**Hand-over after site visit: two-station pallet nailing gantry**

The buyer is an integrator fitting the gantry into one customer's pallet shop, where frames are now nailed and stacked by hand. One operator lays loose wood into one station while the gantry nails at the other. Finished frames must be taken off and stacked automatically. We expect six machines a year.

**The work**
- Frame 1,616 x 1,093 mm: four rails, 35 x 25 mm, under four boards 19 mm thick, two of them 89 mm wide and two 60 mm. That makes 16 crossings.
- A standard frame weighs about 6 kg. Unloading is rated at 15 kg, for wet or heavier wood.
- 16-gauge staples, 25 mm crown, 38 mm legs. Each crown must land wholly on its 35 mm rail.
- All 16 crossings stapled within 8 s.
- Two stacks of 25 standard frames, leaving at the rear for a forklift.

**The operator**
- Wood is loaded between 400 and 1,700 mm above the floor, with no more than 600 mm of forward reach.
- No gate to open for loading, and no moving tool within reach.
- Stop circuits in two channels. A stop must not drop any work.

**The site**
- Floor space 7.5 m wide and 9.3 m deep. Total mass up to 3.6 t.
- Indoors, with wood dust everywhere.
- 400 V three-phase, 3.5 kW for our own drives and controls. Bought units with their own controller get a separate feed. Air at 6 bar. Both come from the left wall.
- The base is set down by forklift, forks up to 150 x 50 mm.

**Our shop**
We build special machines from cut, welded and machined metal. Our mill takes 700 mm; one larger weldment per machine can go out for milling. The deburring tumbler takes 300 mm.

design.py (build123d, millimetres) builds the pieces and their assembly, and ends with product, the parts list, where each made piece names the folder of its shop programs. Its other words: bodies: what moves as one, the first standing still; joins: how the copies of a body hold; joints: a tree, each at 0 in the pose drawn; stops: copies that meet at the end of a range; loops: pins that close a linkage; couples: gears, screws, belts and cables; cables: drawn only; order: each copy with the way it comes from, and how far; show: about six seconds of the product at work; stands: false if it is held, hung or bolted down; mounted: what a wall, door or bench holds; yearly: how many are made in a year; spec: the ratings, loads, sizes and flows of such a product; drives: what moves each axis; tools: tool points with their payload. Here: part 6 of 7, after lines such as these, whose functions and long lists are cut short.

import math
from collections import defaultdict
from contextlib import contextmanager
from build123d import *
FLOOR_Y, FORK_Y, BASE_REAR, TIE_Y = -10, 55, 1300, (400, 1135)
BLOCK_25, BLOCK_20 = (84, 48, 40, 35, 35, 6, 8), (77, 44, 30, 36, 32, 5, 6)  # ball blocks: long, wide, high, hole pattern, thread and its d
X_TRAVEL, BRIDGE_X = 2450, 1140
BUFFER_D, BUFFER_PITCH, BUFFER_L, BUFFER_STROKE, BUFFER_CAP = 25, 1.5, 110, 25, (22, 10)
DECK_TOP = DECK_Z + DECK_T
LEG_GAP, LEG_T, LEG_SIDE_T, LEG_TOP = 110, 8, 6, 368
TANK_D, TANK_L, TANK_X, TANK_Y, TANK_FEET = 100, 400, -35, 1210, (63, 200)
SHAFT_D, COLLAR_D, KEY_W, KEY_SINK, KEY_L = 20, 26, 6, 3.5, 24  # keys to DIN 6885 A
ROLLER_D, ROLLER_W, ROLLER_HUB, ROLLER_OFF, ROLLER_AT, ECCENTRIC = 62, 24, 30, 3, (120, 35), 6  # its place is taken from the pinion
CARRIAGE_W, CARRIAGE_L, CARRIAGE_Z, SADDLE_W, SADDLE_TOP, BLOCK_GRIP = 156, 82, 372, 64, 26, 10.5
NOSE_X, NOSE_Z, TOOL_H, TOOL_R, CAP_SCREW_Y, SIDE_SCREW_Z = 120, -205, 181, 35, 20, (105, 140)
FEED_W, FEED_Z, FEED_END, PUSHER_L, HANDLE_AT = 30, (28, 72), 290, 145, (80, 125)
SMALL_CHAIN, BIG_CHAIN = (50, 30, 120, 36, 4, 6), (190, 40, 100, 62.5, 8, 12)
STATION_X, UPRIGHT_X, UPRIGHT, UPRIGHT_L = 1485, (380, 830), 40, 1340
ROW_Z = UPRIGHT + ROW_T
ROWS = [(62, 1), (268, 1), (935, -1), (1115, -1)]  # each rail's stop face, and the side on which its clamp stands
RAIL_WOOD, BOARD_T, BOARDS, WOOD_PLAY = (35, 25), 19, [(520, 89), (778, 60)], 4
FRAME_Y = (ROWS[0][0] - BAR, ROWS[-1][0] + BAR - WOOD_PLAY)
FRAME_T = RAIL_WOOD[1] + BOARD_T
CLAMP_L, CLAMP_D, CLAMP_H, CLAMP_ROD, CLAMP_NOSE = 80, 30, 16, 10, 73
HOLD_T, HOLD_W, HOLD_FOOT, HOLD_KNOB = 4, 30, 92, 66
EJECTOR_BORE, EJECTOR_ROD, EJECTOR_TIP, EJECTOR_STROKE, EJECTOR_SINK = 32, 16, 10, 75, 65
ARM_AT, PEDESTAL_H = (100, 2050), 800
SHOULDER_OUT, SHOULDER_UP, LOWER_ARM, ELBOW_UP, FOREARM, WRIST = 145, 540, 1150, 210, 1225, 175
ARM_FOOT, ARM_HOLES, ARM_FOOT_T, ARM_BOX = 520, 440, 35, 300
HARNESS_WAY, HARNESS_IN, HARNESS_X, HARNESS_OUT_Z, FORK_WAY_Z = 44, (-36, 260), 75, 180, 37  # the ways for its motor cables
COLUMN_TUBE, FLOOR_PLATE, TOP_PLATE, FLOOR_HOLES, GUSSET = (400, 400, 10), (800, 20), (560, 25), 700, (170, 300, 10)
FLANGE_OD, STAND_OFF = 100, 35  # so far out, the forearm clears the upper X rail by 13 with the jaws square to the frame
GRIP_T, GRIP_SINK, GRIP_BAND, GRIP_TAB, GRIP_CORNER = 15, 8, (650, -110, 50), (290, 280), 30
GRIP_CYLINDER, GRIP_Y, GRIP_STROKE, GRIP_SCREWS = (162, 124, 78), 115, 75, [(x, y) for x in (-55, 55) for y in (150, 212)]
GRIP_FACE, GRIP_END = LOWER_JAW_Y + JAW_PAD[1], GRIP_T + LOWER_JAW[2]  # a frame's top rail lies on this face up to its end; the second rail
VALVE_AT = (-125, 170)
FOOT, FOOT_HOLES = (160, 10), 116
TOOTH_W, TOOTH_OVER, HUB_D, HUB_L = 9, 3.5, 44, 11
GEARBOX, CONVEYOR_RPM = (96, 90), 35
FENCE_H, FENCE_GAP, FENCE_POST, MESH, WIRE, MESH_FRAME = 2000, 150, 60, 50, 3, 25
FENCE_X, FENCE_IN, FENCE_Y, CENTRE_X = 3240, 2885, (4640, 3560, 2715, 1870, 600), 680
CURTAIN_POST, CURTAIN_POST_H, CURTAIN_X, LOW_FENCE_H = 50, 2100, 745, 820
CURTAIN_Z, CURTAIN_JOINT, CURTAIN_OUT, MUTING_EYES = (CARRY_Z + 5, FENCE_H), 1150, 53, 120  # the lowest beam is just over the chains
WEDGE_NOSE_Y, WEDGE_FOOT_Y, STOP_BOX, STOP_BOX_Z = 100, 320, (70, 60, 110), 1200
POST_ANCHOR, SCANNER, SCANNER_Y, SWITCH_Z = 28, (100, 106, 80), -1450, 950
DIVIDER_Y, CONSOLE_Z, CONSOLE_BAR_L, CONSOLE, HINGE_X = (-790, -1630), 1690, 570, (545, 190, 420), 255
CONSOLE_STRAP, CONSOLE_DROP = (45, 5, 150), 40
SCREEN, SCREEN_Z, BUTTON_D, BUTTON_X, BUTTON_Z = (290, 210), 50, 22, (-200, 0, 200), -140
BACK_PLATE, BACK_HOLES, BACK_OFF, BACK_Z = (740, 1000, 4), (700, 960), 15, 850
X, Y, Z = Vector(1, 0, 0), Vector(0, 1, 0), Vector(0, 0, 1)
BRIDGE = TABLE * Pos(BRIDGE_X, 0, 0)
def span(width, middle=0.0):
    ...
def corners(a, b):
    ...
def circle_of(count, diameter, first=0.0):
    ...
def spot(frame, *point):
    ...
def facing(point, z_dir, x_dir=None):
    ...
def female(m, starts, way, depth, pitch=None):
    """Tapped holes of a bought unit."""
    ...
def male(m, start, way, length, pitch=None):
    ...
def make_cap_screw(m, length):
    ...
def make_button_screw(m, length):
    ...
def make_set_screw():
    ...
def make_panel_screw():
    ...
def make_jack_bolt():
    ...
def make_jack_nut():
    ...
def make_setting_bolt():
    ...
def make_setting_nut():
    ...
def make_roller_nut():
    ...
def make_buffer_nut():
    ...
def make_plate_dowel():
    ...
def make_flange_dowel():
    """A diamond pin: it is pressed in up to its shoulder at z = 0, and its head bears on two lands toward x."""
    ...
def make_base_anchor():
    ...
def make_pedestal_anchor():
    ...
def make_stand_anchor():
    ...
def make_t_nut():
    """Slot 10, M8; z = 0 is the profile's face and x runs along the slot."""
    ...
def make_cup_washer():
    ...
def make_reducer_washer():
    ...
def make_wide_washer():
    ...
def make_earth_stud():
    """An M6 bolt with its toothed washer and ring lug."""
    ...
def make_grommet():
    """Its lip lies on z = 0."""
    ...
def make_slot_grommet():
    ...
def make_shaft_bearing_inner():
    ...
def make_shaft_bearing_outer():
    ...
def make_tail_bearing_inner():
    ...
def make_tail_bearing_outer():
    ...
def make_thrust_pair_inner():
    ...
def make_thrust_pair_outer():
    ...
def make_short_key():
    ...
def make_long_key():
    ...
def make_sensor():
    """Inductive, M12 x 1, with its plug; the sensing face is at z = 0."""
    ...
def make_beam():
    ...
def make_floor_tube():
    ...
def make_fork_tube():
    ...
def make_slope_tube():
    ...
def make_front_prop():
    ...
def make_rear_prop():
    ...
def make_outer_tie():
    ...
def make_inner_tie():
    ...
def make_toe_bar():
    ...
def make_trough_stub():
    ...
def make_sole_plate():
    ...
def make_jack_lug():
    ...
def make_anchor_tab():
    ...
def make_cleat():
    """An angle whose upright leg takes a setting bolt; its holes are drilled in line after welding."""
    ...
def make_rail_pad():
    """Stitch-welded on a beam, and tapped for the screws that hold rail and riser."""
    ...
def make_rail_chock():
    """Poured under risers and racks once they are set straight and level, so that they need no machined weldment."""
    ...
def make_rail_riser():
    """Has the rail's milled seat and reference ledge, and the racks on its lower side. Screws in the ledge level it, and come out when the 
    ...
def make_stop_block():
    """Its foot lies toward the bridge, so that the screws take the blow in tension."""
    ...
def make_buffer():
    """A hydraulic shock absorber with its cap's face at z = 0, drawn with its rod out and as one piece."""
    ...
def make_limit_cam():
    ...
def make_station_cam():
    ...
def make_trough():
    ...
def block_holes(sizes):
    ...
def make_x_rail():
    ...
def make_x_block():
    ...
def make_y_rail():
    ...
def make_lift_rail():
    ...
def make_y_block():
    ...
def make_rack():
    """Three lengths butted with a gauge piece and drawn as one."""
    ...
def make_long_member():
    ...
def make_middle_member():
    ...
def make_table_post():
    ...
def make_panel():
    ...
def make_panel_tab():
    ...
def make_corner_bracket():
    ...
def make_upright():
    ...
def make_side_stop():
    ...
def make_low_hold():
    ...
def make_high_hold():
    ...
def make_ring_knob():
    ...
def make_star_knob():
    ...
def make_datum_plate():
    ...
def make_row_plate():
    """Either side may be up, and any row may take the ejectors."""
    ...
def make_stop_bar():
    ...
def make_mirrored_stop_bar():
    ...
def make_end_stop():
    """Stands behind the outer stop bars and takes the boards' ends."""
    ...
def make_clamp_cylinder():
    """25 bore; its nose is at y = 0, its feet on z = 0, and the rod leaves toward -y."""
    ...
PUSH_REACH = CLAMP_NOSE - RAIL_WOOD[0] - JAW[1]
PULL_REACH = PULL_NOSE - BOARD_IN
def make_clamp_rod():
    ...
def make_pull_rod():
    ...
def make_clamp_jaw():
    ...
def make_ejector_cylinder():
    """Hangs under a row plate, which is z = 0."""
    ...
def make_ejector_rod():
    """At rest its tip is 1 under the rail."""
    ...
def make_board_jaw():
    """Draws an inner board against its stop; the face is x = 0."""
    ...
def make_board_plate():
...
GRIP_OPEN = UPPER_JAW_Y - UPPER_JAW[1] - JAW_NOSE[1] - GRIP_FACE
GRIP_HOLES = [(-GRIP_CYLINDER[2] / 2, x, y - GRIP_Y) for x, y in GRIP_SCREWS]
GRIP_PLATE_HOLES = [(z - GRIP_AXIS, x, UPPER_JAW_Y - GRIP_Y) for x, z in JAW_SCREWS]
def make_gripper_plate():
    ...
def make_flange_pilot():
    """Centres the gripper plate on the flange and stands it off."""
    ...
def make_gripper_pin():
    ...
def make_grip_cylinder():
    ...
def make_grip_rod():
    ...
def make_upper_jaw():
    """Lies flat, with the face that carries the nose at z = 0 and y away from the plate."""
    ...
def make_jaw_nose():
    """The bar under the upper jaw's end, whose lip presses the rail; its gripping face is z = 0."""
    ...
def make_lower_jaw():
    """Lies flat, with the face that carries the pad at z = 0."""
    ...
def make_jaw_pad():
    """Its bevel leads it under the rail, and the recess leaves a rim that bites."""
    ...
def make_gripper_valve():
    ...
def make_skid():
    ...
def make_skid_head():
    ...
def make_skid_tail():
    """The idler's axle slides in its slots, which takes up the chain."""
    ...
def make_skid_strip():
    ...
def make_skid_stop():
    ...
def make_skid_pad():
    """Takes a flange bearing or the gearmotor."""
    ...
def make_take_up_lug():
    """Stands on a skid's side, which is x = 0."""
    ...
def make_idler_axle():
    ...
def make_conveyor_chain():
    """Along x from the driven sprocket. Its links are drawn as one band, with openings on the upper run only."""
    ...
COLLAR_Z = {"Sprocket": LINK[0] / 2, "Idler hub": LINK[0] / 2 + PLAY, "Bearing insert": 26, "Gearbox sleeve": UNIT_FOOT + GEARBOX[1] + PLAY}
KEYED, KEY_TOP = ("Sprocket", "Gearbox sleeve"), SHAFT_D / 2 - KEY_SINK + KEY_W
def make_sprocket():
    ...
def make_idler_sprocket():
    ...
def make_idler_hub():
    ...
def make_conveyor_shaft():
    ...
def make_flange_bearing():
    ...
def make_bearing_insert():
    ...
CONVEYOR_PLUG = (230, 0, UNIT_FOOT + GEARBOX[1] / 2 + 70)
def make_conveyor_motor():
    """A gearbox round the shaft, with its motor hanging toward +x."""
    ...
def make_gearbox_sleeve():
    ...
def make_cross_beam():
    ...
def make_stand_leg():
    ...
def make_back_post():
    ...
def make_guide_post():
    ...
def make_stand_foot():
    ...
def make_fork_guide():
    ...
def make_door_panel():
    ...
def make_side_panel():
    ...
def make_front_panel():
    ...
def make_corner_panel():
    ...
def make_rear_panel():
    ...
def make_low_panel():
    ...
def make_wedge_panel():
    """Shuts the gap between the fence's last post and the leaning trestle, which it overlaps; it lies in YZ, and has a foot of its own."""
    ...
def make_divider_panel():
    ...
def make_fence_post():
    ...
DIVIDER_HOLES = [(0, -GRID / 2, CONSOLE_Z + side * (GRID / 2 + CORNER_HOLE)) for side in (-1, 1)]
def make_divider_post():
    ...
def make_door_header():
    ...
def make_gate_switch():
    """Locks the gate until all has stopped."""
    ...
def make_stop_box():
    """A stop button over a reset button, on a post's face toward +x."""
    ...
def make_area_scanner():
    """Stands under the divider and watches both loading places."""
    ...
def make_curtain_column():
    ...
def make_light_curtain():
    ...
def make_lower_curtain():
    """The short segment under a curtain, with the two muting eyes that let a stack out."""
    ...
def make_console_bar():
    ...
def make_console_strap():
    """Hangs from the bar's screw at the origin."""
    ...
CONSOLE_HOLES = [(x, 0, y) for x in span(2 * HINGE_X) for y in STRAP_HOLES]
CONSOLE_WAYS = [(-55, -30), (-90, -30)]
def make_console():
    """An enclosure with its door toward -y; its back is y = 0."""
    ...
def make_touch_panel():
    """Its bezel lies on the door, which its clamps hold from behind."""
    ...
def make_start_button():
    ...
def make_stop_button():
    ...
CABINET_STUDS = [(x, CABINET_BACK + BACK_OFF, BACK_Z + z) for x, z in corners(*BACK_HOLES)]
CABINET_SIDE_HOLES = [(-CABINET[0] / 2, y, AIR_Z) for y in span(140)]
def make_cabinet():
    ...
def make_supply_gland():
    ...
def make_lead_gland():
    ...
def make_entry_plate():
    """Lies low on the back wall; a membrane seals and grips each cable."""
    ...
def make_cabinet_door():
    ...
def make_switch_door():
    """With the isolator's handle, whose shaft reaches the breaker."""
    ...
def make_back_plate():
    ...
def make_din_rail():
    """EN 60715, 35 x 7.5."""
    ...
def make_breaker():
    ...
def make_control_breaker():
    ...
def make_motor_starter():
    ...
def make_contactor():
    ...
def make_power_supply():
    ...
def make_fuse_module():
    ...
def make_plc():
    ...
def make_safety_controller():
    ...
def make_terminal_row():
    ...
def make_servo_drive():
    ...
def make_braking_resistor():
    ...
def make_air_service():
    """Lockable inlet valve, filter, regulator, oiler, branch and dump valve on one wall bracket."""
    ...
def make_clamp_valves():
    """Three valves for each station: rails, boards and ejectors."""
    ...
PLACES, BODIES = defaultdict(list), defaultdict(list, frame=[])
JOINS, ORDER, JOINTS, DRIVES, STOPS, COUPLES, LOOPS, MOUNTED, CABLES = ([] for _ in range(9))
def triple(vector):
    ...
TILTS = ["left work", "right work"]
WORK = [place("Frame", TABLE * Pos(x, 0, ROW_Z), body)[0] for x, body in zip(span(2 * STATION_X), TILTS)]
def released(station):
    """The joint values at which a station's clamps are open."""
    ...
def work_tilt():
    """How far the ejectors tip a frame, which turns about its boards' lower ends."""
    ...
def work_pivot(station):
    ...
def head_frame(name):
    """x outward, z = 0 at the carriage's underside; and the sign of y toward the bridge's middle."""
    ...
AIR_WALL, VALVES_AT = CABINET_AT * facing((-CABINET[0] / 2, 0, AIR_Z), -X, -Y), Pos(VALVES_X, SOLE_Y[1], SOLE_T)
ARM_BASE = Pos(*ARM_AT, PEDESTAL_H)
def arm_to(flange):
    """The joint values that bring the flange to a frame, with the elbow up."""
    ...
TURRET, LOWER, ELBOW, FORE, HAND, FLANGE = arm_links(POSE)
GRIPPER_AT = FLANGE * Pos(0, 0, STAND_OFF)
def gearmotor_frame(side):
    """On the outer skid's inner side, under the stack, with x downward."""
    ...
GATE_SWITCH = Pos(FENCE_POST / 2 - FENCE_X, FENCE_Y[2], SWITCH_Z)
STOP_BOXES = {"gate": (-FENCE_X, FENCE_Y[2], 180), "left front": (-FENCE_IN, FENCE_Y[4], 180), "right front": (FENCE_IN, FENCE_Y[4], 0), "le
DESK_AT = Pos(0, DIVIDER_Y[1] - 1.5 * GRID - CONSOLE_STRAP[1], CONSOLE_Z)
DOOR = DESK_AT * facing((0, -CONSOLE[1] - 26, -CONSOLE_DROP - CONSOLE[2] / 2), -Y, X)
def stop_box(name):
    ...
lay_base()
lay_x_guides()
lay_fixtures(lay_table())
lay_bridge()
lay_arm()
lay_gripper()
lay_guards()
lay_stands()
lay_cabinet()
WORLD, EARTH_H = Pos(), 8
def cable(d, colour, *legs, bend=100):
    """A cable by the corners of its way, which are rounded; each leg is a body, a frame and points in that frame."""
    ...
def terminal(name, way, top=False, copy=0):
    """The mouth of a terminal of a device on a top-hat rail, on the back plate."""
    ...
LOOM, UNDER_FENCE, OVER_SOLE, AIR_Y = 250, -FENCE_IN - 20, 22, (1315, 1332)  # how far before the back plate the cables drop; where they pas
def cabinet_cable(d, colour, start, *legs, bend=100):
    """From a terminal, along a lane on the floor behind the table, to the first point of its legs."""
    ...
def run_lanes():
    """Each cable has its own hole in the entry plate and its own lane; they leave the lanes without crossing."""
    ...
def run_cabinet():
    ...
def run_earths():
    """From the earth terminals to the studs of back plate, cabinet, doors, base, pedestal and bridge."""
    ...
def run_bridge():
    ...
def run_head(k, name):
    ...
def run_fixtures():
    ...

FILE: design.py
def run_cell():
    def to_front(k, d):
        """Under the table and along the divider."""
        lane, x = -350 - 30 * k, -115 - 10 * k
        return "frame", WORLD, (lane, 150, OVER_SOLE), (-300, 40 - 20 * k, OVER_SOLE), (x, -40, OVER_SOLE), (x, -200, d / 2)

    def to_rear(side, k):
        """Past the pedestal to the foot of an exit's inner column."""
        lane, foot = side * (560 + 20 * k), side * (CURTAIN_X + 110 + 30 * k)
        return (lane, exit_y - 700, 3), (side * (230 + 90 * k), exit_y - 330, 3), (side * (330 + 90 * k), exit_y - 60 - 70 * (k > 0), 3), (foot, exit_y - 240, 3)

    def along_exit(side, k):
        """On the low panel, under the skids."""
        foot, y, z = side * (CURTAIN_X + 110 + 30 * k), exit_y + 70, LOW_FENCE_H - 15 * k
        return (foot, y, 3), (foot, y, z), (side * (FENCE_IN - 200), y, z)

    def to_box(name, *way):
        plug = spot(stop_box(name), (FENCE_POST + STOP_BOX[1]) / 2, 0, -STOP_BOX[2] / 2 - 20)
        cabinet_cable(6, "yellow", terminal("Safety controller", 2 + list(STOP_BOXES).index(name), True), ("frame", WORLD, *way, plug - Z * 220, plug))

    for k, (start, point) in enumerate(((terminal("PLC", 8), (0, SCREEN_Z - SCREEN[1] / 2)), (terminal("Safety controller", 4), (0, BUTTON_Z - 20)))):  # to the touch panel and the stop button
        gland = (*CONSOLE_WAYS[k], -CONSOLE_DROP - CONSOLE[2])
        cabinet_cable(7, "teal", start, to_front(k, 7), ("frame", WORLD, (-115 - 10 * k, DIVIDER_Y[1] + 70, 3.5), (-40 - 10 * k, DIVIDER_Y[1] + 10, 400), (-40 - 10 * k, DIVIDER_Y[1], 1100)),
                      ("frame", DESK_AT, (*gland[:2], gland[2] - 60), (*gland[:2], gland[2] + 70)), ("frame", DOOR, (point[0], point[1], -110), (point[0], point[1] + 20, -45)))
    for x in BUTTON_X[::2]:
        cable(4, "grey", ("frame", DOOR, (x, BUTTON_Z, -45), (x, BUTTON_Z, -80), (x / 2, SCREEN_Z, -80), (x / 2, SCREEN_Z, -45)))
    plug = Vector(-30, SCANNER_Y + SCANNER[1] / 2, FOOT[1] + 24)
    cabinet_cable(6, "yellow", terminal("Safety controller", 5), to_front(2, 6), ("frame", WORLD, (-135, plug.Y + 250, 3), plug + Y * 100, plug))
    plug = spot(GATE_SWITCH, 16, 0, -20)
    cabinet_cable(6, "yellow", terminal("Safety controller", 6), ("frame", WORLD, (180 - FENCE_IN, FENCE_Y[3] + 150, 3), (plug.X + 90, plug.Y - 100, 3), (plug.X, plug.Y, 300), plug))
    to_box("gate", (160 - FENCE_IN, FENCE_Y[3] + 130, 3), (100 - FENCE_X, FENCE_Y[2] - 200, 3), (-60 - FENCE_X, FENCE_Y[2] - 140, 3))
    exit_y = FENCE_Y[0] - 100
    for k, (side, hand) in enumerate(((-1, "left"), (1, "right"))):
        inside = side * (FENCE_IN - 140)
        to_box(f"{hand} front", (inside, BASE_REAR - 100, OVER_SOLE), (inside, FENCE_Y[4] + 130, 3), (side * (FENCE_IN + 60), FENCE_Y[4] + 130, 3))
        to_box(f"{hand} rear", *to_rear(side, 2), *along_exit(side, 2), (side * (FENCE_IN - 110), exit_y + 70, LOW_FENCE_H + 25), (side * (FENCE_IN - 70), FENCE_Y[0] + 60, LOW_FENCE_H + 25))
        for outer, x in enumerate((side * (CURTAIN_X + CURTAIN_OUT), side * (FENCE_IN - CURTAIN_OUT))):
            rise = (*along_exit(side, 1), (x, exit_y, LOW_FENCE_H - 15)) if outer else ((side * (CURTAIN_X + 110), exit_y, 3), (x, exit_y, 400))
            cabinet_cable(6, "yellow", terminal("Safety controller", 10 + 2 * k + outer), ("frame", WORLD, *to_rear(side, outer), *rise, (x, exit_y, CURTAIN_Z[0])))
            cable(6, "yellow", ("frame", WORLD, (x, exit_y, CURTAIN_JOINT), (x, exit_y, CURTAIN_JOINT + 20)))
        plug = spot(gearmotor_frame(side), *CONVEYOR_PLUG)
        cabinet_cable(9, "black", terminal("Motor starter", 1, copy=k), ("frame", WORLD, (plug.X, plug.Y, 4.5), plug))
    socket = (ARM_AT[0], ARM_AT[1] + ARM_BOX, PEDESTAL_H + 100)

    def to_arm(k, d):
        x, floor = socket[0] - 40 * k + 40, ARM_AT[0] - FLOOR_PLATE[0] / 2 - 190 - 20 * k
        return "frame", WORLD, (floor, socket[1] + 250 + 20 * k, d / 2), (x, socket[1] + 250 + 20 * k, d / 2), (x, socket[1] + 250, socket[2]), (x, *socket[1:])

    cabinet_cable(12, "black", terminal("PLC", 9), to_arm(0, 12))
    cabinet_cable(9, "yellow", terminal("Safety controller", 9), to_arm(1, 9))
    port, legs = spot(VALVES_AT, -25, 50, 15), to_arm(2, 10)
    cable(10, "orange", ("frame", WORLD, port, port + Y * 330, (legs[2][0], port.Y + 330, port.Z), (legs[2][0], ARM_AT[1] - 150, 5)), legs)
    cable(44, "grey", ("frame", ARM_BASE, (-120, 255, 100), (-420, 255, 100)), ("arm 1", TURRET, (-420, -200, 250)), ("arm 2", LOWER, (-295, -150, 150), (-355, -100, 1000)),
          ("arm 3", ELBOW, (-330, 120, 250), (-260, 0, 420), (-150, -400, 400)), ("arm 4", FORE, (-150, 330, 300)), bend=200)
    cable(36, "black", ("arm 4", FORE, (-150, 330, 300), (-150, 180, 300)), ("arm 6", GRIPPER_AT, (VALVE_AT[0] + 60, 520, -300), (VALVE_AT[0] + 20, 500, -38), (VALVE_AT[0] - 20, VALVE_AT[1] + 60, -38)), bend=130)
    for k, (colour, y) in enumerate((("red", GRIP_Y + 20), ("yellow", GRIP_Y + 112))):
        out = GRIP_TAB[0] / 2 + 28 - 10 * k
        cable(8, colour, ("arm 6", GRIPPER_AT, (VALVE_AT[0] + 14, VALVE_AT[1] + 30 * k, -50), (-40, VALVE_AT[1] + 30 * k, -50), (-40, 420 - 30 * k, -40), (out, 310, 30), (out, y, GRIP_AXIS), (GRIP_CYLINDER[0] / 2, y, GRIP_AXIS)), bend=60)


def run_arm():
    """One hybrid cable from the connector box to each motor with its brake and encoder, through the hollow reducers."""
    (x, z), seat = HARNESS_IN, SWING_MOTOR[1] + 172

    def rise(k):
        u, v = circle_of(6, 28)[k]
        return ("frame", ARM_BASE, (u, ARM_BOX - 6, 90 + v), (u, v, 90 + v)), ("arm 1", TURRET, (u, v, 365 - v))

    def to_elbow(k):
        u, v = corners(14, 14)[k - 2]
        return (*rise(k), ("arm 1", TURRET, (x + u, 260, 385 + v)), ("arm 2", LOWER, (x + u, 240, z + v), (x + u, v, z + v), (u - 65, v, 590), (u - 150, v, 950), (u - 155, v, LOWER_ARM - u)),
                ("arm 3", ELBOW, (HARNESS_X + u - 10, v, -u)))

    cable(12, "black", *rise(0), ("arm 1", TURRET, (25, seat, 365), (SWING_MOTOR[0], seat, 457), (SWING_MOTOR[0], SWING_MOTOR[1] + 94, 457)), bend=50)
    cable(12, "black", *rise(1), ("arm 1", TURRET, (10, seat, 345), (297, seat, 345), (297, 60, J2.Z), (297, J2.Y + 104, J2.Z)), bend=50)
    cable(9, "black", *to_elbow(2), ("arm 3", ELBOW, (60, 0, HARNESS_OUT_Z), (223, 0, HARNESS_OUT_Z), (223, 0, 79)), bend=40)
    cable(8, "black", *to_elbow(5), ("arm 3", ELBOW, (HARNESS_X, 0, ELBOW_UP), (HARNESS_X, 185, ELBOW_UP), (WRIST_MOTOR[0] / 2, 185, ELBOW_UP)), bend=40)
    for k, d, side in ((3, 8, -8), (4, 6, 8)):
        ahead = ("arm 3", ELBOW, (HARNESS_X - 10, -8, ELBOW_UP + side), (0, -200, ELBOW_UP + side), (0, ROLL_Y - 160, ELBOW_UP + side))
        end = [("arm 4", FORE, (0, 280 + WRIST_MOTOR[1], 0))] if k == 3 else [("arm 4", FORE, (0, 480, FORK_WAY_Z), (0, 160, FORK_WAY_Z)), ("arm 5", HAND, (0, 100, 0), (0, -30, 0))]
        cable(d, "black", *to_elbow(k), ahead, *end, bend=40)


run_cabinet()
run_earths()
run_bridge()
for number, head_name in enumerate(HEADS):
    run_head(number, head_name)
run_fixtures()
run_arm()
run_cell()
run_lanes()


def made(material, finish, **words):
    return {"material": material, "finish": finish, **words}


def bought(name, finish, grams, material="steel", threads=None, **words):
    return {"bought": name, "finish": finish, "material": material, **({"grams": grams} if grams else {}), **({"threads": threads} if threads else {}), **words}


def collar_threads(name):
    z = COLLAR_Z[name] + HUB_L / 2
    return female(5, [(-SHAFT_D / 2, 0, z)], -X, (HUB_D - SHAFT_D) / 2) + female(5, [(KEYWAY_TO, 0, z)] * (name in KEYED), X, HUB_D / 2 - KEYWAY_TO)


STEEL, ALLOY, PROFILE, SHAFT_STEEL = "mild steel S235", "aluminium 6061-T6", "aluminium 6063-T6", "steel C45"
BLACK, RED, GREY, BLUE, ZINC, SILVER = "#17181a paint", "#c8101a paint", "#8b8e92 paint", "#0f62d8 paint", "zinc steel", "#d9dbde paint"
ARM = "six-axis servo arm, 50 kg, reach 2538, with braked servo motors and cycloidal reducers"
GEARMOTOR = "servo motor 400 V 1 kW with brake, absolute encoder and planetary reducer 10:1"
Y_SERVO = "servo motor 400 W with brake and absolute encoder"
TOOL = "pneumatic machine stapler, 16 gauge, with feed cylinder and trigger valve"
FENCE, DIVIDER, CURTAIN, DESK = "mesh guard fence kit, with a locking gate switch and stop boxes 24 V", "mesh divider kit", "safety light curtain 24 V with lower segment and muting eyes, in its column", "operator console 24 V with touch panel, start and stop buttons"
ISLAND_NAME, ENCLOSURE = "valve island 24 V, four 5/2 and four 3/2 valves, with bus node and pilot check valves", "steel enclosure 800 x 1400 x 400, with two doors, cable entry and glands"
CLAMP, PULL, LIFTER, GRIPPER = "air cylinder 25 x 30, spring return", "air cylinder 25 x 30, pulling, spring return, with long rod", "compact air cylinder 32 x 80 with floating rod end and reed switches", "guided air cylinder 63 x 75"
EJECTING, TENSIONER = "compact air cylinder 32 x 75", "eccentric tension roller 62 x 24 with sealed bearing and M10 stud"
CONVEYOR_DRIVE, FLANGE_UNIT, IDLER = "motor 400 V 0.25 kW with worm reducer, 35 rpm, hollow shaft 20", "two-bolt flange bearing, bore 20, with locking collar", "idler sprocket 10B-1, 19 teeth, on a sealed bearing with locking collar"

PIECES = {
    **{name: made(STEEL, BLACK) for name in (
        "Sole plate", "Floor tube", "Fork tube", "Front prop", "Rear prop", "Slope tube", "Outer tie", "Inner tie", "Beam", "Limit cam", "Cleat", "Trough stub", "Trough", "Jack lug",
        "Anchor tab", "Stop block", "Corner bracket", "Panel tab", "Datum plate", "Low hold", "High hold", "End stop", "Drive plate", "Head plate", "Floor plate", "Column", "Gusset",
        "Station cam", "Toe bar", "Top plate", "Stand foot", "Stand leg", "Back post", "Cross beam", "Skid strip", "Console strap")},
    **{name: made(STEEL, RED) for name in (
        "Deck", "Box wall", "Box rib", "Box front", "Deck lip", "Sensor tab", "Leg side", "Leg web", "Truck", "Hanger", "Chain bracket", "Mirrored bracket", "Guard band", "Guard lid",
        "Guard floor", "Tow arm", "Finger guard", "Belt cover")},
    **{name: made(STEEL, GREY) for name in ("Guide post", "Skid", "Skid head", "Skid tail", "Skid stop", "Skid pad", "Take-up lug", "Fork guide")},
    **{name: made(STEEL, ZINC) for name in ("Row plate", "Board plate", "Board guide", "Clamp jaw", "Cradle", "Bearing cover", "Guard post", "Back plate")},
    **{name: made(STEEL, "steel") for name in ("Rail pad", "Rail riser")},
    **{name: made(PROFILE, "aluminium") for name in ("Long member", "Middle member", "Table post", "Upright", "Side stop", "Console bar")},
    **{name: made(ALLOY, "aluminium") for name in ("Stop bar", "Mirrored stop bar", "Lift pad", "Follower", "Jaw pad", "Motor housing", "Middle block", "Carriage", "Bearing cup", "Flange pilot", "Gripper plate", "Gripper pin", "Upper jaw", "Lower jaw")},
    **{name: made(SHAFT_STEEL, "steel") for name in ("Pinion shaft", "Shaft spacer", "Idler axle")},
    **{name: made("structural steel S355", "steel") for name in ("Cross shaft", "Drive stub", "Tail stub")},
    "Pinion": made("alloy steel 42CrMo4", "blackened steel"),
    "Panel": made("plywood", "#e9c98c wood"),
    "Board jaw": made(ALLOY, RED),
    "Jaw nose": made(ALLOY, RED),
    "Board stop": made(ALLOY, BLACK),
    "Dash plate": made(STEEL, "#33373d paint"),
    **{name: made("stainless steel 304", "stainless steel") for name in ("Cassette", "Cassette shoe")},
    **{name: {"bought": f"{'ISO4762' if name[0] == 'C' else 'ISO7380'} {name.split()[-1]}", "finish": ZINC} for name in PLACES if name.startswith(("Cap screw", "Button screw"))},
    "Set screw": {"bought": "ISO4026 M5x12"},
    "Panel screw": {"bought": "TAPPING 4.2x16"},
    "Cup washer": {"bought": "ISO7089 M5", "finish": ZINC},
    "Reducer washer": {"bought": "ISO7089 M6", "finish": ZINC},
    "Wide washer": bought("large plain washer ISO 7093, 6.4 x 18 x 1.6", ZINC, 3),
    "Earth stud": bought("earth bolt M6 with toothed washer and ring lug", ZINC, 8, threads=male(6, (0, 0, 0), -Z, 5)),
    "Grommet": bought("cable grommet 22", "black rubber", 4, "rubber"),
    "Slot grommet": bought("edge grommet 260 x 60", "black rubber", 18, "rubber"),
    "Bundle clamp": bought("strain relief clamp for eight lines, with rubber insert", "black plastic", 70, "PA6"),
    "Jack bolt": {"bought": "ISO4017 M16x120", "finish": ZINC},
    "Jack nut": {"bought": "ISO4032 M16", "finish": ZINC},
    "Setting bolt": {"bought": "ISO4017 M8x25", "finish": ZINC},
    "Setting nut": {"bought": "ISO4032 M8", "finish": ZINC},
    "Roller nut": {"bought": "ISO7040 M10", "finish": ZINC},
    "Plate dowel": {"bought": "ISO2338 5x16"},
    "Flange dowel": bought("diamond locating pin, head 8 g6, shank 6 n6, hardened and ground", "steel", 4),
    "Rail chock": bought("epoxy resin for chocking, poured", "#55585c plastic", 1100, "resin"),
    **{name: {"bought": "BEARING 6004"} for name in ("Shaft bearing inner", "Shaft bearing outer")},
    **{name: {"bought": "BEARING 6001"} for name in ("Tail bearing inner", "Tail bearing outer")},
    **{name: bought("angular-contact bearing pair 7001 DB, sealed", "steel", grams) for name, grams in (("Thrust pair inner", 14), ("Thrust pair outer", 32))},
    "Base anchor": bought("wedge anchor M16", ZINC, None),
    "Pedestal anchor": bought("wedge anchor M20", ZINC, None),
    "Stand anchor": bought("wedge anchor M12", ZINC, None),
    "T-nut": bought("T-slot nut M8, slot 10", ZINC, 18, threads=female(8, [(0, 0, -1.5)], -Z, 10)),
    "Short key": bought("parallel key DIN 6885 A 6 x 6 x 24", "steel", 6),
    "Long key": bought("parallel key DIN 6885 A 6 x 6 x 48", "steel", 13),
    "Lock nut": bought("self-locking nut M12 x 1", "blackened steel", 8, threads=female(12, [(0, 0, 0)], Z, 6, 1)),
    "Sensor": bought("inductive sensor M12, 24 V", "nickel", 35, "brass", male(12, (0, 0, 0), Z, 70, 1)),
    "Safety sensor": bought("inductive safety sensor M12, 24 V, two outputs", "nickel", 35, "brass", male(12, (0, 0, 0), Z, 70, 1)),
    "Buffer": bought("hydraulic shock absorber M25 x 1.5, stroke 25, 136 J", "blackened steel", 310, threads=male(BUFFER_D, (0, 0, -BUFFER_CAP[1] - BUFFER_STROKE), -Z, BUFFER_L, BUFFER_PITCH)),
    "Buffer nut": bought("lock nut M25 x 1.5", "blackened steel", 22, threads=female(BUFFER_D, [(0, 0, 0)], Z, 8, BUFFER_PITCH)),
    "Bumper ring": bought("ball screw bumper ring 20 x 32", "black rubber", 5, "rubber"),
    "Distance ring": bought("distance ring 22 x 28 x 3", "steel", 5),
    "X rail": bought("profile rail size 25", "steel", 17100),
    "X block": bought("ball guide block size 25, sealed", "steel", 510, threads=female(6, block_holes(BLOCK_25), -Z, 8.5)),
    "Y rail": bought("profile rail size 20", "steel", 2900),
    "Lift rail": bought("profile rail size 20, 180 long", "steel", 400),
    **{name: bought("ball guide block size 20, sealed", "steel", 300, threads=female(5, block_holes(BLOCK_20), -Z, 6.5)) for name in ("Y block", "Lift block")},
    "Rack": bought("gear rack module 2, 24 x 24, hardened, in three lengths", "steel", 21600),
    "Pulley": bought("timing pulley 8MGT, 28 teeth, bore 20", "blackened steel", 720, threads=female(5, [(-SHAFT_D / 2, 0, 0)], -X, 22)),
    "Plain pulley": bought("timing pulley 8MGT, 28 teeth, bore 20, without flanges", "blackened steel", 700, threads=female(5, [(-SHAFT_D / 2, 0, 0)], -X, 22)),
    "Roller stud": bought(TENSIONER, ZINC, 190, threads=male(10, (ECCENTRIC, 0, 0), -Z, LEG_T + 14)),
    "Tension roller": bought(TENSIONER, "steel", 260),
    "Leg belt": bought("timing belt 880-8MGT-20", "black rubber", 100, "rubber"),
    "Motor belt": bought("timing belt 480-8MGT-20", "black rubber", 55, "rubber"),
    "Reducer": bought(GEARMOTOR, "aluminium", 2200, "aluminium", female(6, REDUCER_HOLES, Z, 14) + female(6, [DRAW_HOLE], -X, 16)),
    "Reducer output": bought(GEARMOTOR, "steel", 900),
    "X motor": bought(GEARMOTOR, BLACK, 3100, "aluminium"),
    "X rotor": bought(GEARMOTOR, "steel", 900),
    "Y motor": bought(Y_SERVO, BLACK, 1350, "aluminium"),
    "Y rotor": bought(Y_SERVO, "steel", 400),
    "Coupling": bought("clamp coupling 14 x 10", "aluminium", 55, "aluminium", female(4, [(x, y, 0.75) for x, y, _ in CLAMP_SCREWS], Z, 9)),
    "Ball screw": bought("ball screw 20 x 10", "steel", 1500, threads=male(12, (0, 0, 12.5), Z, 6.5, 1)),
    "Ball nut": bought("ball screw 20 x 10", "steel", 340),
    "Lift cylinder": bought(LIFTER, "aluminium", 420, "aluminium", female(6, LIFT_HOLES, X, 12)),
    "Lift rod": bought(LIFTER, "steel", 180, threads=female(8, [LIFT_END], Z, 12)),
    "Staple strips": bought("strips of staples, 16 gauge, 25 x 38", ZINC, 1100, prop=True),
    "Follower pin": bought("shoulder screw ISO 7379 8 x 12, M6", "blackened steel", 11, threads=male(6, (0, 0, 0), -Z, 11)),
    "Spring reel": bought("constant-force spring reel 15 N, travel 500, with its wire", "black plastic", 60, "PA6", male(5, (0, 0, 0), -Z, 5)),
    "Stapler": bought(TOOL, "#2a2c30 paint", 2900, "aluminium", female(6, TOOL_CAP_HOLES, -Z, 13) + female(6, TOOL_SIDE_HOLES, X, 13) + female(6, FEED_HOLES, Y, FEED_W)),
    "Air handle": bought(TOOL, BLACK, 450, "aluminium"),
    "Feed cylinder": bought(TOOL, "aluminium", 220, "aluminium"),
    "Trigger valve": bought(TOOL, "aluminium", 250, "aluminium"),
    **{f"{name.capitalize()} chain": bought(f"energy chain 50 x 30, R120, with strain relief, for the {name} head", "#2b2b2e plastic", 550, "PA6") for name in HEADS},
    "Chain end": bought("energy chain end bracket 50 x 30", "#2b2b2e plastic", 40, "PA6", female(5, YOKE_HOLES, -Z, 14)),
    "Main chain": bought("energy chain 190 x 40, R100, with strain relief", "#3a3a3e plastic", 7000, "PA6", female(6, BIG_CHAIN_HOLES, Z, BIG_CHAIN[5])),
    "Main chain end": bought("energy chain end bracket 190 x 40", "#3a3a3e plastic", 250, "PA6", female(6, BIG_YOKE_HOLES, -Z, TOW_UNDER - BIG_CHAIN_TOP - 0.3)),
    "Lubricator": bought("single-point lubricator 125 ml, on a foot with a side outlet", "#c8101a plastic", 300, "ABS", male(8, (0, 0, 0), -Z, 8)),
    "Receiver": bought("air receiver 2.4 L, 11 bar", BLACK, 3200),
    "Valve island": bought(ISLAND_NAME, "#eceeea plastic", 2100, "aluminium"),
    "Fitting row": bought(ISLAND_NAME, "#d8242c plastic", 120, "PA6"),
    "Clamp cylinder": bought(CLAMP, "aluminium", 150, "aluminium"),
    "Clamp rod": bought(CLAMP, "chrome", 55, threads=male(8, (0, -PUSH_REACH, CLAMP_H), -Y, 10)),
    "Pull cylinder": bought(PULL, "aluminium", 150, "aluminium"),
    "Pull rod": bought(PULL, "chrome", 130, threads=male(8, (0, -PULL_REACH, CLAMP_H), -Y, 10)),
    "Ejector cylinder": bought(EJECTING, "aluminium", 380, "aluminium"),
    "Ejector rod": bought(EJECTING, "chrome", 190),
    "Board eye": bought("photocell 24 V on a foot", "nickel", 110, "brass"),
    "Manifold": bought("push-in air distributor, five ways", "black plastic", 50, "PA6"),
    "Ring knob": bought("ring knob M8", ZINC, 45, threads=male(8, (0, 0, 0), -Z, 11 + HOLD_T)),
    "Star knob": bought("star knob 40 with M8 stud", "#40161a plastic", 30, "PA6", male(8, (0, 0, 0), -Z, 20)),
    "Frame": bought("pine frame 1616 x 1093", "#ecd3a0 wood", 5600, "pine", prop=True),
    "Arm base": bought(ARM, BLUE, 115000, "cast iron"),
    "Swing reducer": bought(ARM, "steel", 55000),
    "Turret": bought(ARM, BLUE, 115000, "cast iron"),
    "Shoulder reducer": bought(ARM, "steel", 50000),
    "Elbow reducer": bought(ARM, "steel", 22000),
    "Swing motor": bought(ARM, BLACK, 16000),
    "Shoulder motor": bought(ARM, BLACK, 22000),
    "Lower arm": bought(ARM, BLUE, 85000, "cast iron"),
    "Balancer": bought(ARM, "#0b3cc0 paint", 13000),
    "Balancer rod": bought(ARM, "#0b48c8 paint", 9000),
    "Elbow casing": bought(ARM, "#0b48c8 paint", 42000, "aluminium"),
    "Elbow motor": bought(ARM, BLACK, 9000),
    "Wrist motor": bought(ARM, BLACK, 2200),
    "Forearm": bought(ARM, BLUE, 42000, "aluminium"),
    "Wrist": bought(ARM, BLUE, 13000, "aluminium"),
    "Arm flange": bought(ARM, "steel", 1000, threads=female(8, FLANGE_HOLES, -Z, 14)),
    "Grip cylinder": bought(GRIPPER, "aluminium", 3500, "aluminium", female(12, GRIP_HOLES, X, 24)),
    "Grip rod": bought(GRIPPER, "steel", 2500, threads=female(12, GRIP_PLATE_HOLES, Z, 26)),
    "Gripper valve": bought("solenoid valve 5/2, 24 V, with regulator and pilot check valves, in its cover", BLUE, 500, "aluminium"),
    "Conveyor chain": bought("roller chain 10B-1, 507 links", "blackened steel", 7500),
    "Conveyor shaft": bought("keyed shaft 20 h9, keyway 6 to DIN 6885, cut to length", "steel", 2700),
    **{name: bought(unit, "blackened steel", grams, threads=collar_threads(name)) for name, unit, grams in (
        ("Sprocket", "sprocket 10B-1, 19 teeth, bore 20", 900), ("Idler hub", IDLER, 180), ("Bearing insert", FLANGE_UNIT, 170), ("Gearbox sleeve", CONVEYOR_DRIVE, 400))},
    "Idler sprocket": bought(IDLER, "blackened steel", 750),
    "Flange bearing": bought(FLANGE_UNIT, GREY, 330, "cast iron"),
    "Conveyor motor": bought(CONVEYOR_DRIVE, GREY, 8000, "aluminium"),
    **{f"{name} panel": bought(FENCE, GREY, grams) for name, grams in (("Door", 10000), ("Side", 12000), ("Front", 14000), ("Corner", 6000), ("Rear", 15000), ("Low", 10000), ("Wedge", 6000))},
    "Fence post": bought(FENCE, GREY, 7800),
    "Door header": bought(FENCE, SILVER, 3200),
    "Gate switch": bought(FENCE, "red plastic", 250, "PA6"),
    "Stop box": bought(FENCE, "red plastic", 300, "PA6"),
    "Area scanner": bought("safety laser scanner 24 V, two zones, on its floor plate", "#f5d800 paint", 2000, "aluminium"),
    "Curtain column": bought(CURTAIN, BLACK, 6800),
    "Light curtain": bought(CURTAIN, "#f5d800 paint", 1500, "aluminium"),
    "Lower curtain": bought(CURTAIN, BLACK, 500, "aluminium"),
    "Divider post": bought(DIVIDER, "#b4b6b8 paint", 5800, threads=female(8, DIVIDER_HOLES, Y, 16)),
    "Divider panel": bought(DIVIDER, SILVER, 11000),
    "Console": bought(DESK, "#f2f4f2 paint", 11000, threads=female(8, CONSOLE_HOLES, -Y, 14)),
    "Touch panel": bought(DESK, "black plastic", 1500, "ABS"),
    "Start button": bought(DESK, "green plastic", 40, "ABS"),
    "Stop button": bought(DESK, "red plastic", 60, "ABS"),
    "Cabinet": bought(ENCLOSURE, "#3a3d42 paint", 36000, threads=female(6, CABINET_STUDS, -Y, BACK_OFF - 2) + female(6, CABINET_SIDE_HOLES, X, 12)),
    "Cabinet door": bought(ENCLOSURE, "#3a3d42 paint", 7200),
    "Switch door": bought(ENCLOSURE, "#3a3d42 paint", 7500),
    "Entry plate": bought(ENCLOSURE, "grey plastic", 500, "PA6"),
    "Supply gland": bought(ENCLOSURE, "grey plastic", 20, "PA6"),
    "Lead gland": bought(ENCLOSURE, "grey plastic", 4, "PA6"),
    "DIN rail": bought("top-hat rail EN 60715 35 x 7.5", ZINC, 220),
    "Servo drive": bought("servo drive 400 V 1 kW with 24 V logic supply, safe stop 1, safe torque off, brake output and chopper", "#2f3338 plastic", 1500, "ABS"),
    "Braking resistor": bought("braking resistor 150 ohm 200 W, aluminium housed, with thermal switch", "aluminium", 480, "aluminium"),
    "Breaker": bought("isolator and circuit breaker, 3 poles, 400 V 16 A", "white plastic", 380, "PA6"),
    "Control breaker": bought("circuit breaker, 3 poles, 400 V 3 A", "white plastic", 350, "PA6"),
    "Motor starter": bought("motor starter 400 V 0.25 kW with overload and short-circuit trip, coil 24 V", "grey plastic", 450, "PA6"),
    "Contactor": bought("contactor 400 V 18 A, coil 24 V", "grey plastic", 350, "PA6"),
    "Power supply": bought("power supply 400 V to 24 V 10 A", "aluminium", 900, "aluminium"),
    "Fuse module": bought("electronic fuses 24 V, 4 x 4 A", "grey plastic", 150, "PA6"),
    "PLC": bought("PLC 24 V with motion bus", "#4a4e54 plastic", 450, "ABS"),
    "Safety controller": bought("safety controller 24 V, two channels, with delayed outputs", "yellow plastic", 900, "ABS"),
    "Terminal row": bought("terminal blocks with earth terminals", "grey plastic", 400, "PA6"),
    "Air service": bought("air service unit G1/2 with lockable inlet, filter, regulator, oiler, branch and 24 V dump valve", "aluminium", 2400, "aluminium"),
    "Clamp valves": bought("valve block 24 V, four 3/2 and two 5/2 valves", "aluminium", 1600, "aluminium"),
}
for piece, words in PIECES.items():
    if "bought" not in words:
        words["folder"] = piece.lower().replace(" ", "_").replace("-", "_")


def copies(name, part):
    return [frame * part for frame in PLACES[name]]


if __name__ == "__main__":
    assembly = Compound(children=[
        *copies("Frame", make_frame()),  # Frame
        *copies("Sole plate", make_sole_plate()),  # Sole plate
        *copies("Floor tube", make_floor_tube()),  # Floor tube
        *copies("Front prop", make_front_prop()),  # Front prop
        *copies("Rear prop", make_rear_prop()),  # Rear prop
        *copies("Slope tube", make_slope_tube()),  # Slope tube
        *copies("Fork tube", make_fork_tube()),  # Fork tube
        *copies("Outer tie", make_outer_tie()),  # Outer tie
        *copies("Inner tie", make_inner_tie()),  # Inner tie
        *copies("Beam", make_beam()),  # Beam
        *copies("Rail pad", make_rail_pad()),  # Rail pad
        *copies("Station cam", make_station_cam()),  # Station cam
        *copies("Limit cam", make_limit_cam()),  # Limit cam
        *copies("Cleat", make_cleat()),  # Cleat
        *copies("Trough stub", make_trough_stub()),  # Trough stub
        *copies("Trough", make_trough()),  # Trough
        *copies("Toe bar", make_toe_bar()),  # Toe bar
        *copies("Jack lug", make_jack_lug()),  # Jack lug
        *copies("Anchor tab", make_anchor_tab()),  # Anchor tab
        *copies("Jack bolt", make_jack_bolt()),  # Jack bolt
        *copies("Jack nut", make_jack_nut()),  # Jack nut
        *copies("Base anchor", make_base_anchor()),  # Base anchor
        *copies("Earth stud", make_earth_stud()),  # Earth stud
        *copies("Setting bolt", make_setting_bolt()),  # Setting bolt
        *copies("Setting nut", make_setting_nut()),  # Setting nut
        *copies("Rail chock", make_rail_chock()),  # Rail chock
        *copies("Rail riser", make_rail_riser()),  # Rail riser
        *copies("X rail", make_x_rail()),  # X rail
        *copies("Rack", make_rack()),  # Rack
        *copies("X block", make_x_block()),  # X block
        *copies("Stop block", make_stop_block()),  # Stop block
        *copies("Buffer", make_buffer()),  # Buffer
        *copies("Buffer nut", make_buffer_nut()),  # Buffer nut
        *copies("Table post", make_table_post()),  # Table post
        *copies("T-nut", make_t_nut()),  # T-nut
        *copies("Middle member", make_middle_member()),  # Middle member
        *copies("Long member", make_long_member()),  # Long member
        *copies("Corner bracket", make_corner_bracket()),  # Corner bracket
        *copies("Panel", make_panel()),  # Panel
        *copies("Panel tab", make_panel_tab()),  # Panel tab
        *copies("Panel screw", make_panel_screw()),  # Panel screw
        *copies("Datum plate", make_datum_plate()),  # Datum plate
        *copies("Upright", make_upright()),  # Upright
        *copies("Manifold", make_manifold()),  # Manifold
        *copies("Row plate", make_row_plate()),  # Row plate
        *copies("Mirrored stop bar", make_mirrored_stop_bar()),  # Mirrored stop bar
        *copies("Clamp cylinder", make_clamp_cylinder()),  # Clamp cylinder
        *copies("Clamp rod", make_clamp_rod()),  # Clamp rod
        *copies("Clamp jaw", make_clamp_jaw()),  # Clamp jaw
        *copies("Ejector cylinder", make_ejector_cylinder()),  # Ejector cylinder
        *copies("Ejector rod", make_ejector_rod()),  # Ejector rod
        *copies("Stop bar", make_stop_bar()),  # Stop bar
        *copies("Board plate", make_board_plate()),  # Board plate
        *copies("Pull cylinder", make_clamp_cylinder()),  # Pull cylinder
        *copies("Pull rod", make_pull_rod()),  # Pull rod

        *copies("Board stop", make_board_stop()),  # Board stop
        *copies("Board jaw", make_board_jaw()),  # Board jaw
        *copies("Board eye", make_board_eye()),  # Board eye
        *copies("Side stop", make_side_stop()),  # Side stop
        *copies("Board guide", make_board_guide()),  # Board guide
        *copies("Low hold", make_low_hold()),  # Low hold
        *copies("Ring knob", make_ring_knob()),  # Ring knob
        *copies("High hold", make_high_hold()),  # High hold
        *copies("End stop", make_end_stop()),  # End stop
        *copies("Star knob", make_star_knob()),  # Star knob
        *copies("Deck", make_deck()),  # Deck
        *copies("Box wall", make_box_wall()),  # Box wall
        *copies("Box rib", make_box_rib()),  # Box rib
        *copies("Box front", make_box_front()),  # Box front
        *copies("Deck lip", make_deck_lip()),  # Deck lip
        *copies("Sensor tab", make_sensor_tab()),  # Sensor tab
        *copies("Leg side", make_leg_side()),  # Leg side
        *copies("Leg web", make_leg_web()),  # Leg web
        *copies("Truck", make_truck()),  # Truck
        *copies("Finger guard", make_finger_guard()),  # Finger guard
        *copies("Grommet", make_grommet()),  # Grommet
        *copies("Slot grommet", make_slot_grommet()),  # Slot grommet
        *copies("Y rail", make_y_rail()),  # Y rail
        *copies("Middle block", make_middle_block()),  # Middle block
        *copies("Distance ring", make_distance_ring()),  # Distance ring
        *copies("Y block", make_y_block()),  # Y block
        *copies("Ball screw", make_ball_screw()),  # Ball screw
        *copies("Ball nut", make_ball_nut()),  # Ball nut
        *copies("Carriage", make_carriage()),  # Carriage
        *copies("Bumper ring", make_bumper_ring()),  # Bumper ring
        *copies("Tail bearing inner", make_tail_bearing_inner()),  # Tail bearing inner
        *copies("Tail bearing outer", make_tail_bearing_outer()),  # Tail bearing outer
        *copies("Bearing cover", make_bearing_cover()),  # Bearing cover
        *copies("Thrust pair inner", make_thrust_pair_inner()),  # Thrust pair inner
        *copies("Thrust pair outer", make_thrust_pair_outer()),  # Thrust pair outer
        *copies("Lock nut", make_lock_nut()),  # Lock nut
        *copies("Motor housing", make_motor_housing()),  # Motor housing
        *copies("Coupling", make_coupling()),  # Coupling
        *copies("Belt cover", make_belt_cover()),  # Belt cover
        *copies("Cross shaft", make_cross_shaft()),  # Cross shaft
        *copies("Drive stub", make_drive_stub()),  # Drive stub
        *copies("Tail stub", make_tail_stub()),  # Tail stub
        *copies("Short key", make_short_key()),  # Short key
        *copies("Plain pulley", make_plain_pulley()),  # Plain pulley
        *copies("Set screw", make_set_screw()),  # Set screw
        *copies("Pinion shaft", make_pinion_shaft()),  # Pinion shaft
        *copies("Long key", make_long_key()),  # Long key
        *copies("Pinion", make_pinion()),  # Pinion
        *copies("Pulley", make_pulley()),  # Pulley
        *copies("Shaft spacer", make_shaft_spacer()),  # Shaft spacer
        *copies("Bearing cup", make_bearing_cup()),  # Bearing cup
        *copies("Shaft bearing inner", make_shaft_bearing_inner()),  # Shaft bearing inner
        *copies("Shaft bearing outer", make_shaft_bearing_outer()),  # Shaft bearing outer
        *copies("Cup washer", make_cup_washer()),  # Cup washer
        *copies("Leg belt", make_leg_belt()),  # Leg belt
        *copies("Roller stud", make_roller_stud()),  # Roller stud
        *copies("Tension roller", make_tension_roller()),  # Tension roller
        *copies("Roller nut", make_roller_nut()),  # Roller nut
        *copies("Hanger", make_hanger()),  # Hanger
        *copies("Lower right chain", make_lower_right_chain()),  # Lower right chain
        *copies("Chain end", make_chain_end()),  # Chain end
        *copies("Chain bracket", make_chain_bracket()),  # Chain bracket
        *copies("Lift rail", make_lift_rail()),  # Lift rail
        *copies("Lift cylinder", make_lift_cylinder()),  # Lift cylinder
        *copies("Lift rod", make_lift_rod()),  # Lift rod
        *copies("Lift block", make_y_block()),  # Lift block
        *copies("Lift pad", make_lift_pad()),  # Lift pad
        *copies("Cradle", make_cradle()),  # Cradle
        *copies("Stapler", make_stapler()),  # Stapler
        *copies("Air handle", make_air_handle()),  # Air handle
        *copies("Feed cylinder", make_feed_cylinder()),  # Feed cylinder
        *copies("Trigger valve", make_trigger_valve()),  # Trigger valve
        *copies("Cassette", make_cassette()),  # Cassette
        *copies("Cassette shoe", make_cassette_shoe()),  # Cassette shoe
        *copies("Spring reel", make_spring_reel()),  # Spring reel
        *copies("Staple strips", make_staple_strips()),  # Staple strips
        *copies("Follower", make_follower()),  # Follower
        *copies("Follower pin", make_follower_pin()),  # Follower pin
        *copies("Lower left chain", make_lower_left_chain()),  # Lower left chain
        *copies("Mirrored bracket", make_mirrored_bracket()),  # Mirrored bracket
        *copies("Upper right chain", make_upper_right_chain()),  # Upper right chain
        *copies("Upper left chain", make_upper_left_chain()),  # Upper left chain
        *copies("Sensor", make_sensor()),  # Sensor
        *copies("Receiver", make_receiver()),  # Receiver
        *copies("Dash plate", make_dash_plate()),  # Dash plate
        *copies("Valve island", make_valve_island()),  # Valve island
        *copies("Fitting row", make_fitting_row()),  # Fitting row
        *copies("Reducer", make_reducer()),  # Reducer
        *copies("Reducer output", make_reducer_output()),  # Reducer output
        *copies("X motor", make_x_motor()),  # X motor
        *copies("X rotor", make_x_rotor()),  # X rotor
        *copies("Plate dowel", make_plate_dowel()),  # Plate dowel
        *copies("Drive plate", make_drive_plate()),  # Drive plate
        *copies("Y motor", make_y_motor()),  # Y motor
        *copies("Y rotor", make_y_rotor()),  # Y rotor
        *copies("Reducer washer", make_reducer_washer()),  # Reducer washer
        *copies("Motor belt", make_motor_belt()),  # Motor belt
        *copies("Guard band", make_guard_band()),  # Guard band
        *copies("Guard lid", make_guard_lid()),  # Guard lid
        *copies("Guard floor", make_guard_floor()),  # Guard floor
        *copies("Guard post", make_guard_post()),  # Guard post
        *copies("Head plate", make_head_plate()),  # Head plate
        *copies("Lubricator", make_lubricator()),  # Lubricator
        *copies("Safety sensor", make_sensor()),  # Safety sensor
        *copies("Bundle clamp", make_bundle_clamp()),  # Bundle clamp
        *copies("Main chain", make_main_chain()),  # Main chain
        *copies("Main chain end", make_main_chain_end()),  # Main chain end
        *copies("Tow arm", make_tow_arm()),  # Tow arm
        *copies("Floor plate", make_floor_plate()),  # Floor plate
        *copies("Column", make_column()),  # Column
        *copies("Gusset", make_gusset()),  # Gusset
        *copies("Top plate", make_top_plate()),  # Top plate
        *copies("Pedestal anchor", make_pedestal_anchor()),  # Pedestal anchor
        *copies("Arm base", make_arm_base()),  # Arm base
        *copies("Turret", make_turret()),  # Turret
        *copies("Lower arm", make_lower_arm()),  # Lower arm
        *copies("Elbow casing", make_elbow_casing()),  # Elbow casing
        *copies("Forearm", make_forearm()),  # Forearm
        *copies("Wrist", make_wrist()),  # Wrist
        *copies("Arm flange", make_arm_flange()),  # Arm flange
        *copies("Swing reducer", make_swing_reducer()),  # Swing reducer
        *copies("Shoulder reducer", make_shoulder_reducer()),  # Shoulder reducer
        *copies("Elbow reducer", make_elbow_reducer()),  # Elbow reducer
        *copies("Swing motor", make_swing_motor()),  # Swing motor
        *copies("Shoulder motor", make_shoulder_motor()),  # Shoulder motor
        *copies("Elbow motor", make_elbow_motor()),  # Elbow motor
        *copies("Wrist motor", make_wrist_motor()),  # Wrist motor
        *copies("Balancer", make_balancer()),  # Balancer
        *copies("Balancer rod", make_balancer_rod()),  # Balancer rod
        *copies("Flange pilot", make_flange_pilot()),  # Flange pilot
        *copies("Flange dowel", make_flange_dowel()),  # Flange dowel
        *copies("Gripper plate", make_gripper_plate()),  # Gripper plate
        *copies("Lower jaw", make_lower_jaw()),  # Lower jaw
        *copies("Gripper pin", make_gripper_pin()),  # Gripper pin
        *copies("Jaw pad", make_jaw_pad()),  # Jaw pad
        *copies("Grip cylinder", make_grip_cylinder()),  # Grip cylinder
        *copies("Grip rod", make_grip_rod()),  # Grip rod
        *copies("Upper jaw", make_upper_jaw()),  # Upper jaw
        *copies("Jaw nose", make_jaw_nose()),  # Jaw nose
        *copies("Gripper valve", make_gripper_valve()),  # Gripper valve
        *copies("Fence post", make_fence_post()),  # Fence post
        *copies("Low panel", make_low_panel()),  # Low panel
        *copies("Corner panel", make_corner_panel()),  # Corner panel
        *copies("Side panel", make_side_panel()),  # Side panel
        *copies("Door panel", make_door_panel()),  # Door panel
        *copies("Front panel", make_front_panel()),  # Front panel
        *copies("Rear panel", make_rear_panel()),  # Rear panel
        *copies("Door header", make_door_header()),  # Door header
        *copies("Gate switch", make_gate_switch()),  # Gate switch
        *copies("Wedge panel", make_wedge_panel()),  # Wedge panel
        *copies("Stop box", make_stop_box()),  # Stop box
        *copies("Stand anchor", make_stand_anchor()),  # Stand anchor
        *copies("Curtain column", make_curtain_column()),  # Curtain column
        *copies("Light curtain", make_light_curtain()),  # Light curtain
        *copies("Lower curtain", make_lower_curtain()),  # Lower curtain
        *copies("Area scanner", make_area_scanner()),  # Area scanner
        *copies("Divider post", make_divider_post()),  # Divider post
        *copies("Divider panel", make_divider_panel()),  # Divider panel
        *copies("Console bar", make_console_bar()),  # Console bar
        *copies("Console strap", make_console_strap()),  # Console strap
        *copies("Console", make_console()),  # Console
        *copies("Touch panel", make_touch_panel()),  # Touch panel
        *copies("Start button", make_start_button()),  # Start button
        *copies("Stop button", make_stop_button()),  # Stop button
        *copies("Stand foot", make_stand_foot()),  # Stand foot
        *copies("Stand leg", make_stand_leg()),  # Stand leg
        *copies("Back post", make_back_post()),  # Back post
        *copies("Cross beam", make_cross_beam()),  # Cross beam
        *copies("Fork guide", make_fork_guide()),  # Fork guide
        *copies("Skid head", make_skid_head()),  # Skid head
        *copies("Skid", make_skid()),  # Skid
        *copies("Skid tail", make_skid_tail()),  # Skid tail
        *copies("Skid stop", make_skid_stop()),  # Skid stop
        *copies("Guide post", make_guide_post()),  # Guide post
        *copies("Skid strip", make_skid_strip()),  # Skid strip
        *copies("Skid pad", make_skid_pad()),  # Skid pad
        *copies("Take-up lug", make_take_up_lug()),  # Take-up lug
        *copies("Flange bearing", make_flange_bearing()),  # Flange bearing
        *copies("Bearing insert", make_bearing_insert()),  # Bearing insert
        *copies("Conveyor motor", make_conveyor_motor()),  # Conveyor motor
        *copies("Gearbox sleeve", make_gearbox_sleeve()),  # Gearbox sleeve
        *copies("Sprocket", make_sprocket()),  # Sprocket
        *copies("Conveyor shaft", make_conveyor_shaft()),  # Conveyor shaft
        *copies("Idler hub", make_idler_hub()),  # Idler hub
        *copies("Idler sprocket", make_idler_sprocket()),  # Idler sprocket
        *copies("Idler axle", make_idler_axle()),  # Idler axle
        *copies("Conveyor chain", make_conveyor_chain()),  # Conveyor chain
        *copies("Cabinet", make_cabinet()),  # Cabinet
        *copies("Entry plate", make_entry_plate()),  # Entry plate
        *copies("Supply gland", make_supply_gland()),  # Supply gland
        *copies("Lead gland", make_lead_gland()),  # Lead gland
        *copies("Back plate", make_back_plate()),  # Back plate
        *copies("Wide washer", make_wide_washer()),  # Wide washer
        *copies("Servo drive", make_servo_drive()),  # Servo drive
        *copies("Braking resistor", make_braking_resistor()),  # Braking resistor
        *copies("DIN rail", make_din_rail()),  # DIN rail
        *copies("Breaker", make_breaker()),  # Breaker
        *copies("Control breaker", make_control_breaker()),  # Control breaker
        *copies("Contactor", make_contactor()),  # Contactor
        *copies("Motor starter", make_motor_starter()),  # Motor starter
        *copies("Terminal row", make_terminal_row()),  # Terminal row
        *copies("Power supply", make_power_supply()),  # Power supply
        *copies("Fuse module", make_fuse_module()),  # Fuse module
        *copies("PLC", make_plc()),  # PLC
        *copies("Safety controller", make_safety_controller()),  # Safety controller
        *copies("Cabinet door", make_cabinet_door()),  # Cabinet door
        *copies("Switch door", make_switch_door()),  # Switch door
        *copies("Air service", make_air_service()),  # Air service
        *copies("Clamp valves", make_clamp_valves()),  # Clamp valves
        *copies("Button screw M5x10", make_button_screw(5, 10)),  # Button screw M5x10
        *copies("Button screw M5x12", make_button_screw(5, 12)),  # Button screw M5x12
        *copies("Button screw M5x30", make_button_screw(5, 30)),  # Button screw M5x30
        *copies("Button screw M6x16", make_button_screw(6, 16)),  # Button screw M6x16
        *copies("Button screw M8x14", make_button_screw(8, 14)),  # Button screw M8x14
        *copies("Button screw M8x16", make_button_screw(8, 16)),  # Button screw M8x16
        *copies("Button screw M8x18", make_button_screw(8, 18)),  # Button screw M8x18
        *copies("Button screw M8x60", make_button_screw(8, 60)),  # Button screw M8x60
        *copies("Button screw M10x70", make_button_screw(10, 70)),  # Button screw M10x70
        *copies("Cap screw M4x6", make_cap_screw(4, 6)),  # Cap screw M4x6
        *copies("Cap screw M4x8", make_cap_screw(4, 8)),  # Cap screw M4x8
        *copies("Cap screw M4x10", make_cap_screw(4, 10)),  # Cap screw M4x10
        *copies("Cap screw M4x12", make_cap_screw(4, 12)),  # Cap screw M4x12
        *copies("Cap screw M5x12", make_cap_screw(5, 12)),  # Cap screw M5x12
        *copies("Cap screw M5x14", make_cap_screw(5, 14)),  # Cap screw M5x14
        *copies("Cap screw M5x16", make_cap_screw(5, 16)),  # Cap screw M5x16
        *copies("Cap screw M5x20", make_cap_screw(5, 20)),  # Cap screw M5x20
        *copies("Cap screw M5x25", make_cap_screw(5, 25)),  # Cap screw M5x25
        *copies("Cap screw M5x50", make_cap_screw(5, 50)),  # Cap screw M5x50
        *copies("Cap screw M5x60", make_cap_screw(5, 60)),  # Cap screw M5x60
        *copies("Cap screw M6x14", make_cap_screw(6, 14)),  # Cap screw M6x14
        *copies("Cap screw M6x16", make_cap_screw(6, 16)),  # Cap screw M6x16
        *copies("Cap screw M6x18", make_cap_screw(6, 18)),  # Cap screw M6x18
        *copies("Cap screw M6x20", make_cap_screw(6, 20)),  # Cap screw M6x20
        *copies("Cap screw M6x25", make_cap_screw(6, 25)),  # Cap screw M6x25
        *copies("Cap screw M6x40", make_cap_screw(6, 40)),  # Cap screw M6x40
        *copies("Cap screw M6x50", make_cap_screw(6, 50)),  # Cap screw M6x50
        *copies("Cap screw M6x110", make_cap_screw(6, 110)),  # Cap screw M6x110
        *copies("Cap screw M8x16", make_cap_screw(8, 16)),  # Cap screw M8x16
        *copies("Cap screw M8x20", make_cap_screw(8, 20)),  # Cap screw M8x20
        *copies("Cap screw M8x30", make_cap_screw(8, 30)),  # Cap screw M8x30
        *copies("Cap screw M8x35", make_cap_screw(8, 35)),  # Cap screw M8x35
        *copies("Cap screw M8x40", make_cap_screw(8, 40)),  # Cap screw M8x40
        *copies("Cap screw M8x55", make_cap_screw(8, 55)),  # Cap screw M8x55
        *copies("Cap screw M8x80", make_cap_screw(8, 80)),  # Cap screw M8x80
        *copies("Cap screw M10x20", make_cap_screw(10, 20)),  # Cap screw M10x20
        *copies("Cap screw M10x45", make_cap_screw(10, 45)),  # Cap screw M10x45
        *copies("Cap screw M12x35", make_cap_screw(12, 35)),  # Cap screw M12x35
        *copies("Cap screw M20x60", make_cap_screw(20, 60)),  # Cap screw M20x60
    ])

NAIL_AT = STATION_X - (BOARDS[0][0] + BOARDS[1][0]) / 2  # there the left heads stand over one board and the right heads over the next
LIFTS = [f"{name} lift" for name in HEADS]
DOWN, UP = ({lift: stroke for lift in LIFTS} for stroke in (CARRIAGE_Z + NOSE_Z - ROW_Z - FRAME_T, 0))
SWAPPED = {f"{name} carriage": HEADS[other][2] - HEADS[name][2] for name, other in zip(HEADS, ("lower left", "lower right", "upper left", "upper right"))}
PARKED = {name: 0 for name in SWAPPED}
EJECTED = {**{f"ejector {k}": EJECTOR_STROKE for k in (3, 4)}, TILTS[1]: round(work_tilt(), 2)}  # the frame rides on the two rods
TOP_RAIL = work_pivot(1) * Rot(work_tilt(), 0, 0) * facing((0, ROWS[-1][0] - FRAME_Y[0], -FRAME_T), -Y, X)  # the back of the tipped frame's upper edge
OVER_RAIL, NEAR_RAIL, ON_RAIL_POSE = (arm_to(TOP_RAIL * Pos(0, out - GRIP_FACE, RAIL_WOOD[0] - GRIP_END - STAND_OFF - back)) for out, back in ((20, 270), (-1.2, 45), (-0.1, 0)))  # square to the frame all the way
SHOW = [
    ({"bridge": NAIL_AT - BRIDGE_X}, 0.4), (DOWN, 0.3), (UP, 0.3), (SWAPPED, 0.5), (DOWN, 0.3), (UP, 0.3),
    ({"bridge": -NAIL_AT - BRIDGE_X, **PARKED, **released(1), **OVER_RAIL}, 2), ({**DOWN, **EJECTED}, 0.5), ({**UP, **NEAR_RAIL}, 0.5), ({**SWAPPED, **ON_RAIL_POSE}, 0.5),
    ({**DOWN, "grip": GRIP_OPEN - RAIL_WOOD[1] - 0.1}, 0.4), ({**UP, "grip": 0}, 0.4), (NEAR_RAIL, 0.3), (OVER_RAIL, 0.5)]
CONVEYED = [6 * CONVEYOR_RPM * sum(seconds for _, seconds in SHOW[:k + 1]) for k in range(len(SHOW))]
TANK_PORTS = [triple(spot(BRIDGE, TANK_X, y, DECK_TOP + TANK_D / 2 + 8)) for y in span(TANK_L + 20, TANK_Y)]

product = {
    "name": "Two-station pallet nailing gantry with unloading arm",
    "yearly": 6,
    "pieces": PIECES,
    "bodies": BODIES,
    "joins": JOINS,
    "joints": JOINTS,
    "drives": DRIVES,
    "stops": STOPS,
    "loops": LOOPS,
    "couples": COUPLES,
    "tools": [{"on": f"Stapler-{k + 1}", "at": triple(spot(head_frame(name)[0], NOSE_X, 0, NOSE_Z)), "payload_kg": 3} for k, name in enumerate(HEADS)]  # a full cassette
    + [{"on": "Lower jaw-1", "at": triple(spot(GRIPPER_AT, 0, GRIP_FACE, GRIP_END - RAIL_WOOD[0] / 2)), "payload_kg": 15}],  # a frame, beside the gripper's 24 kg
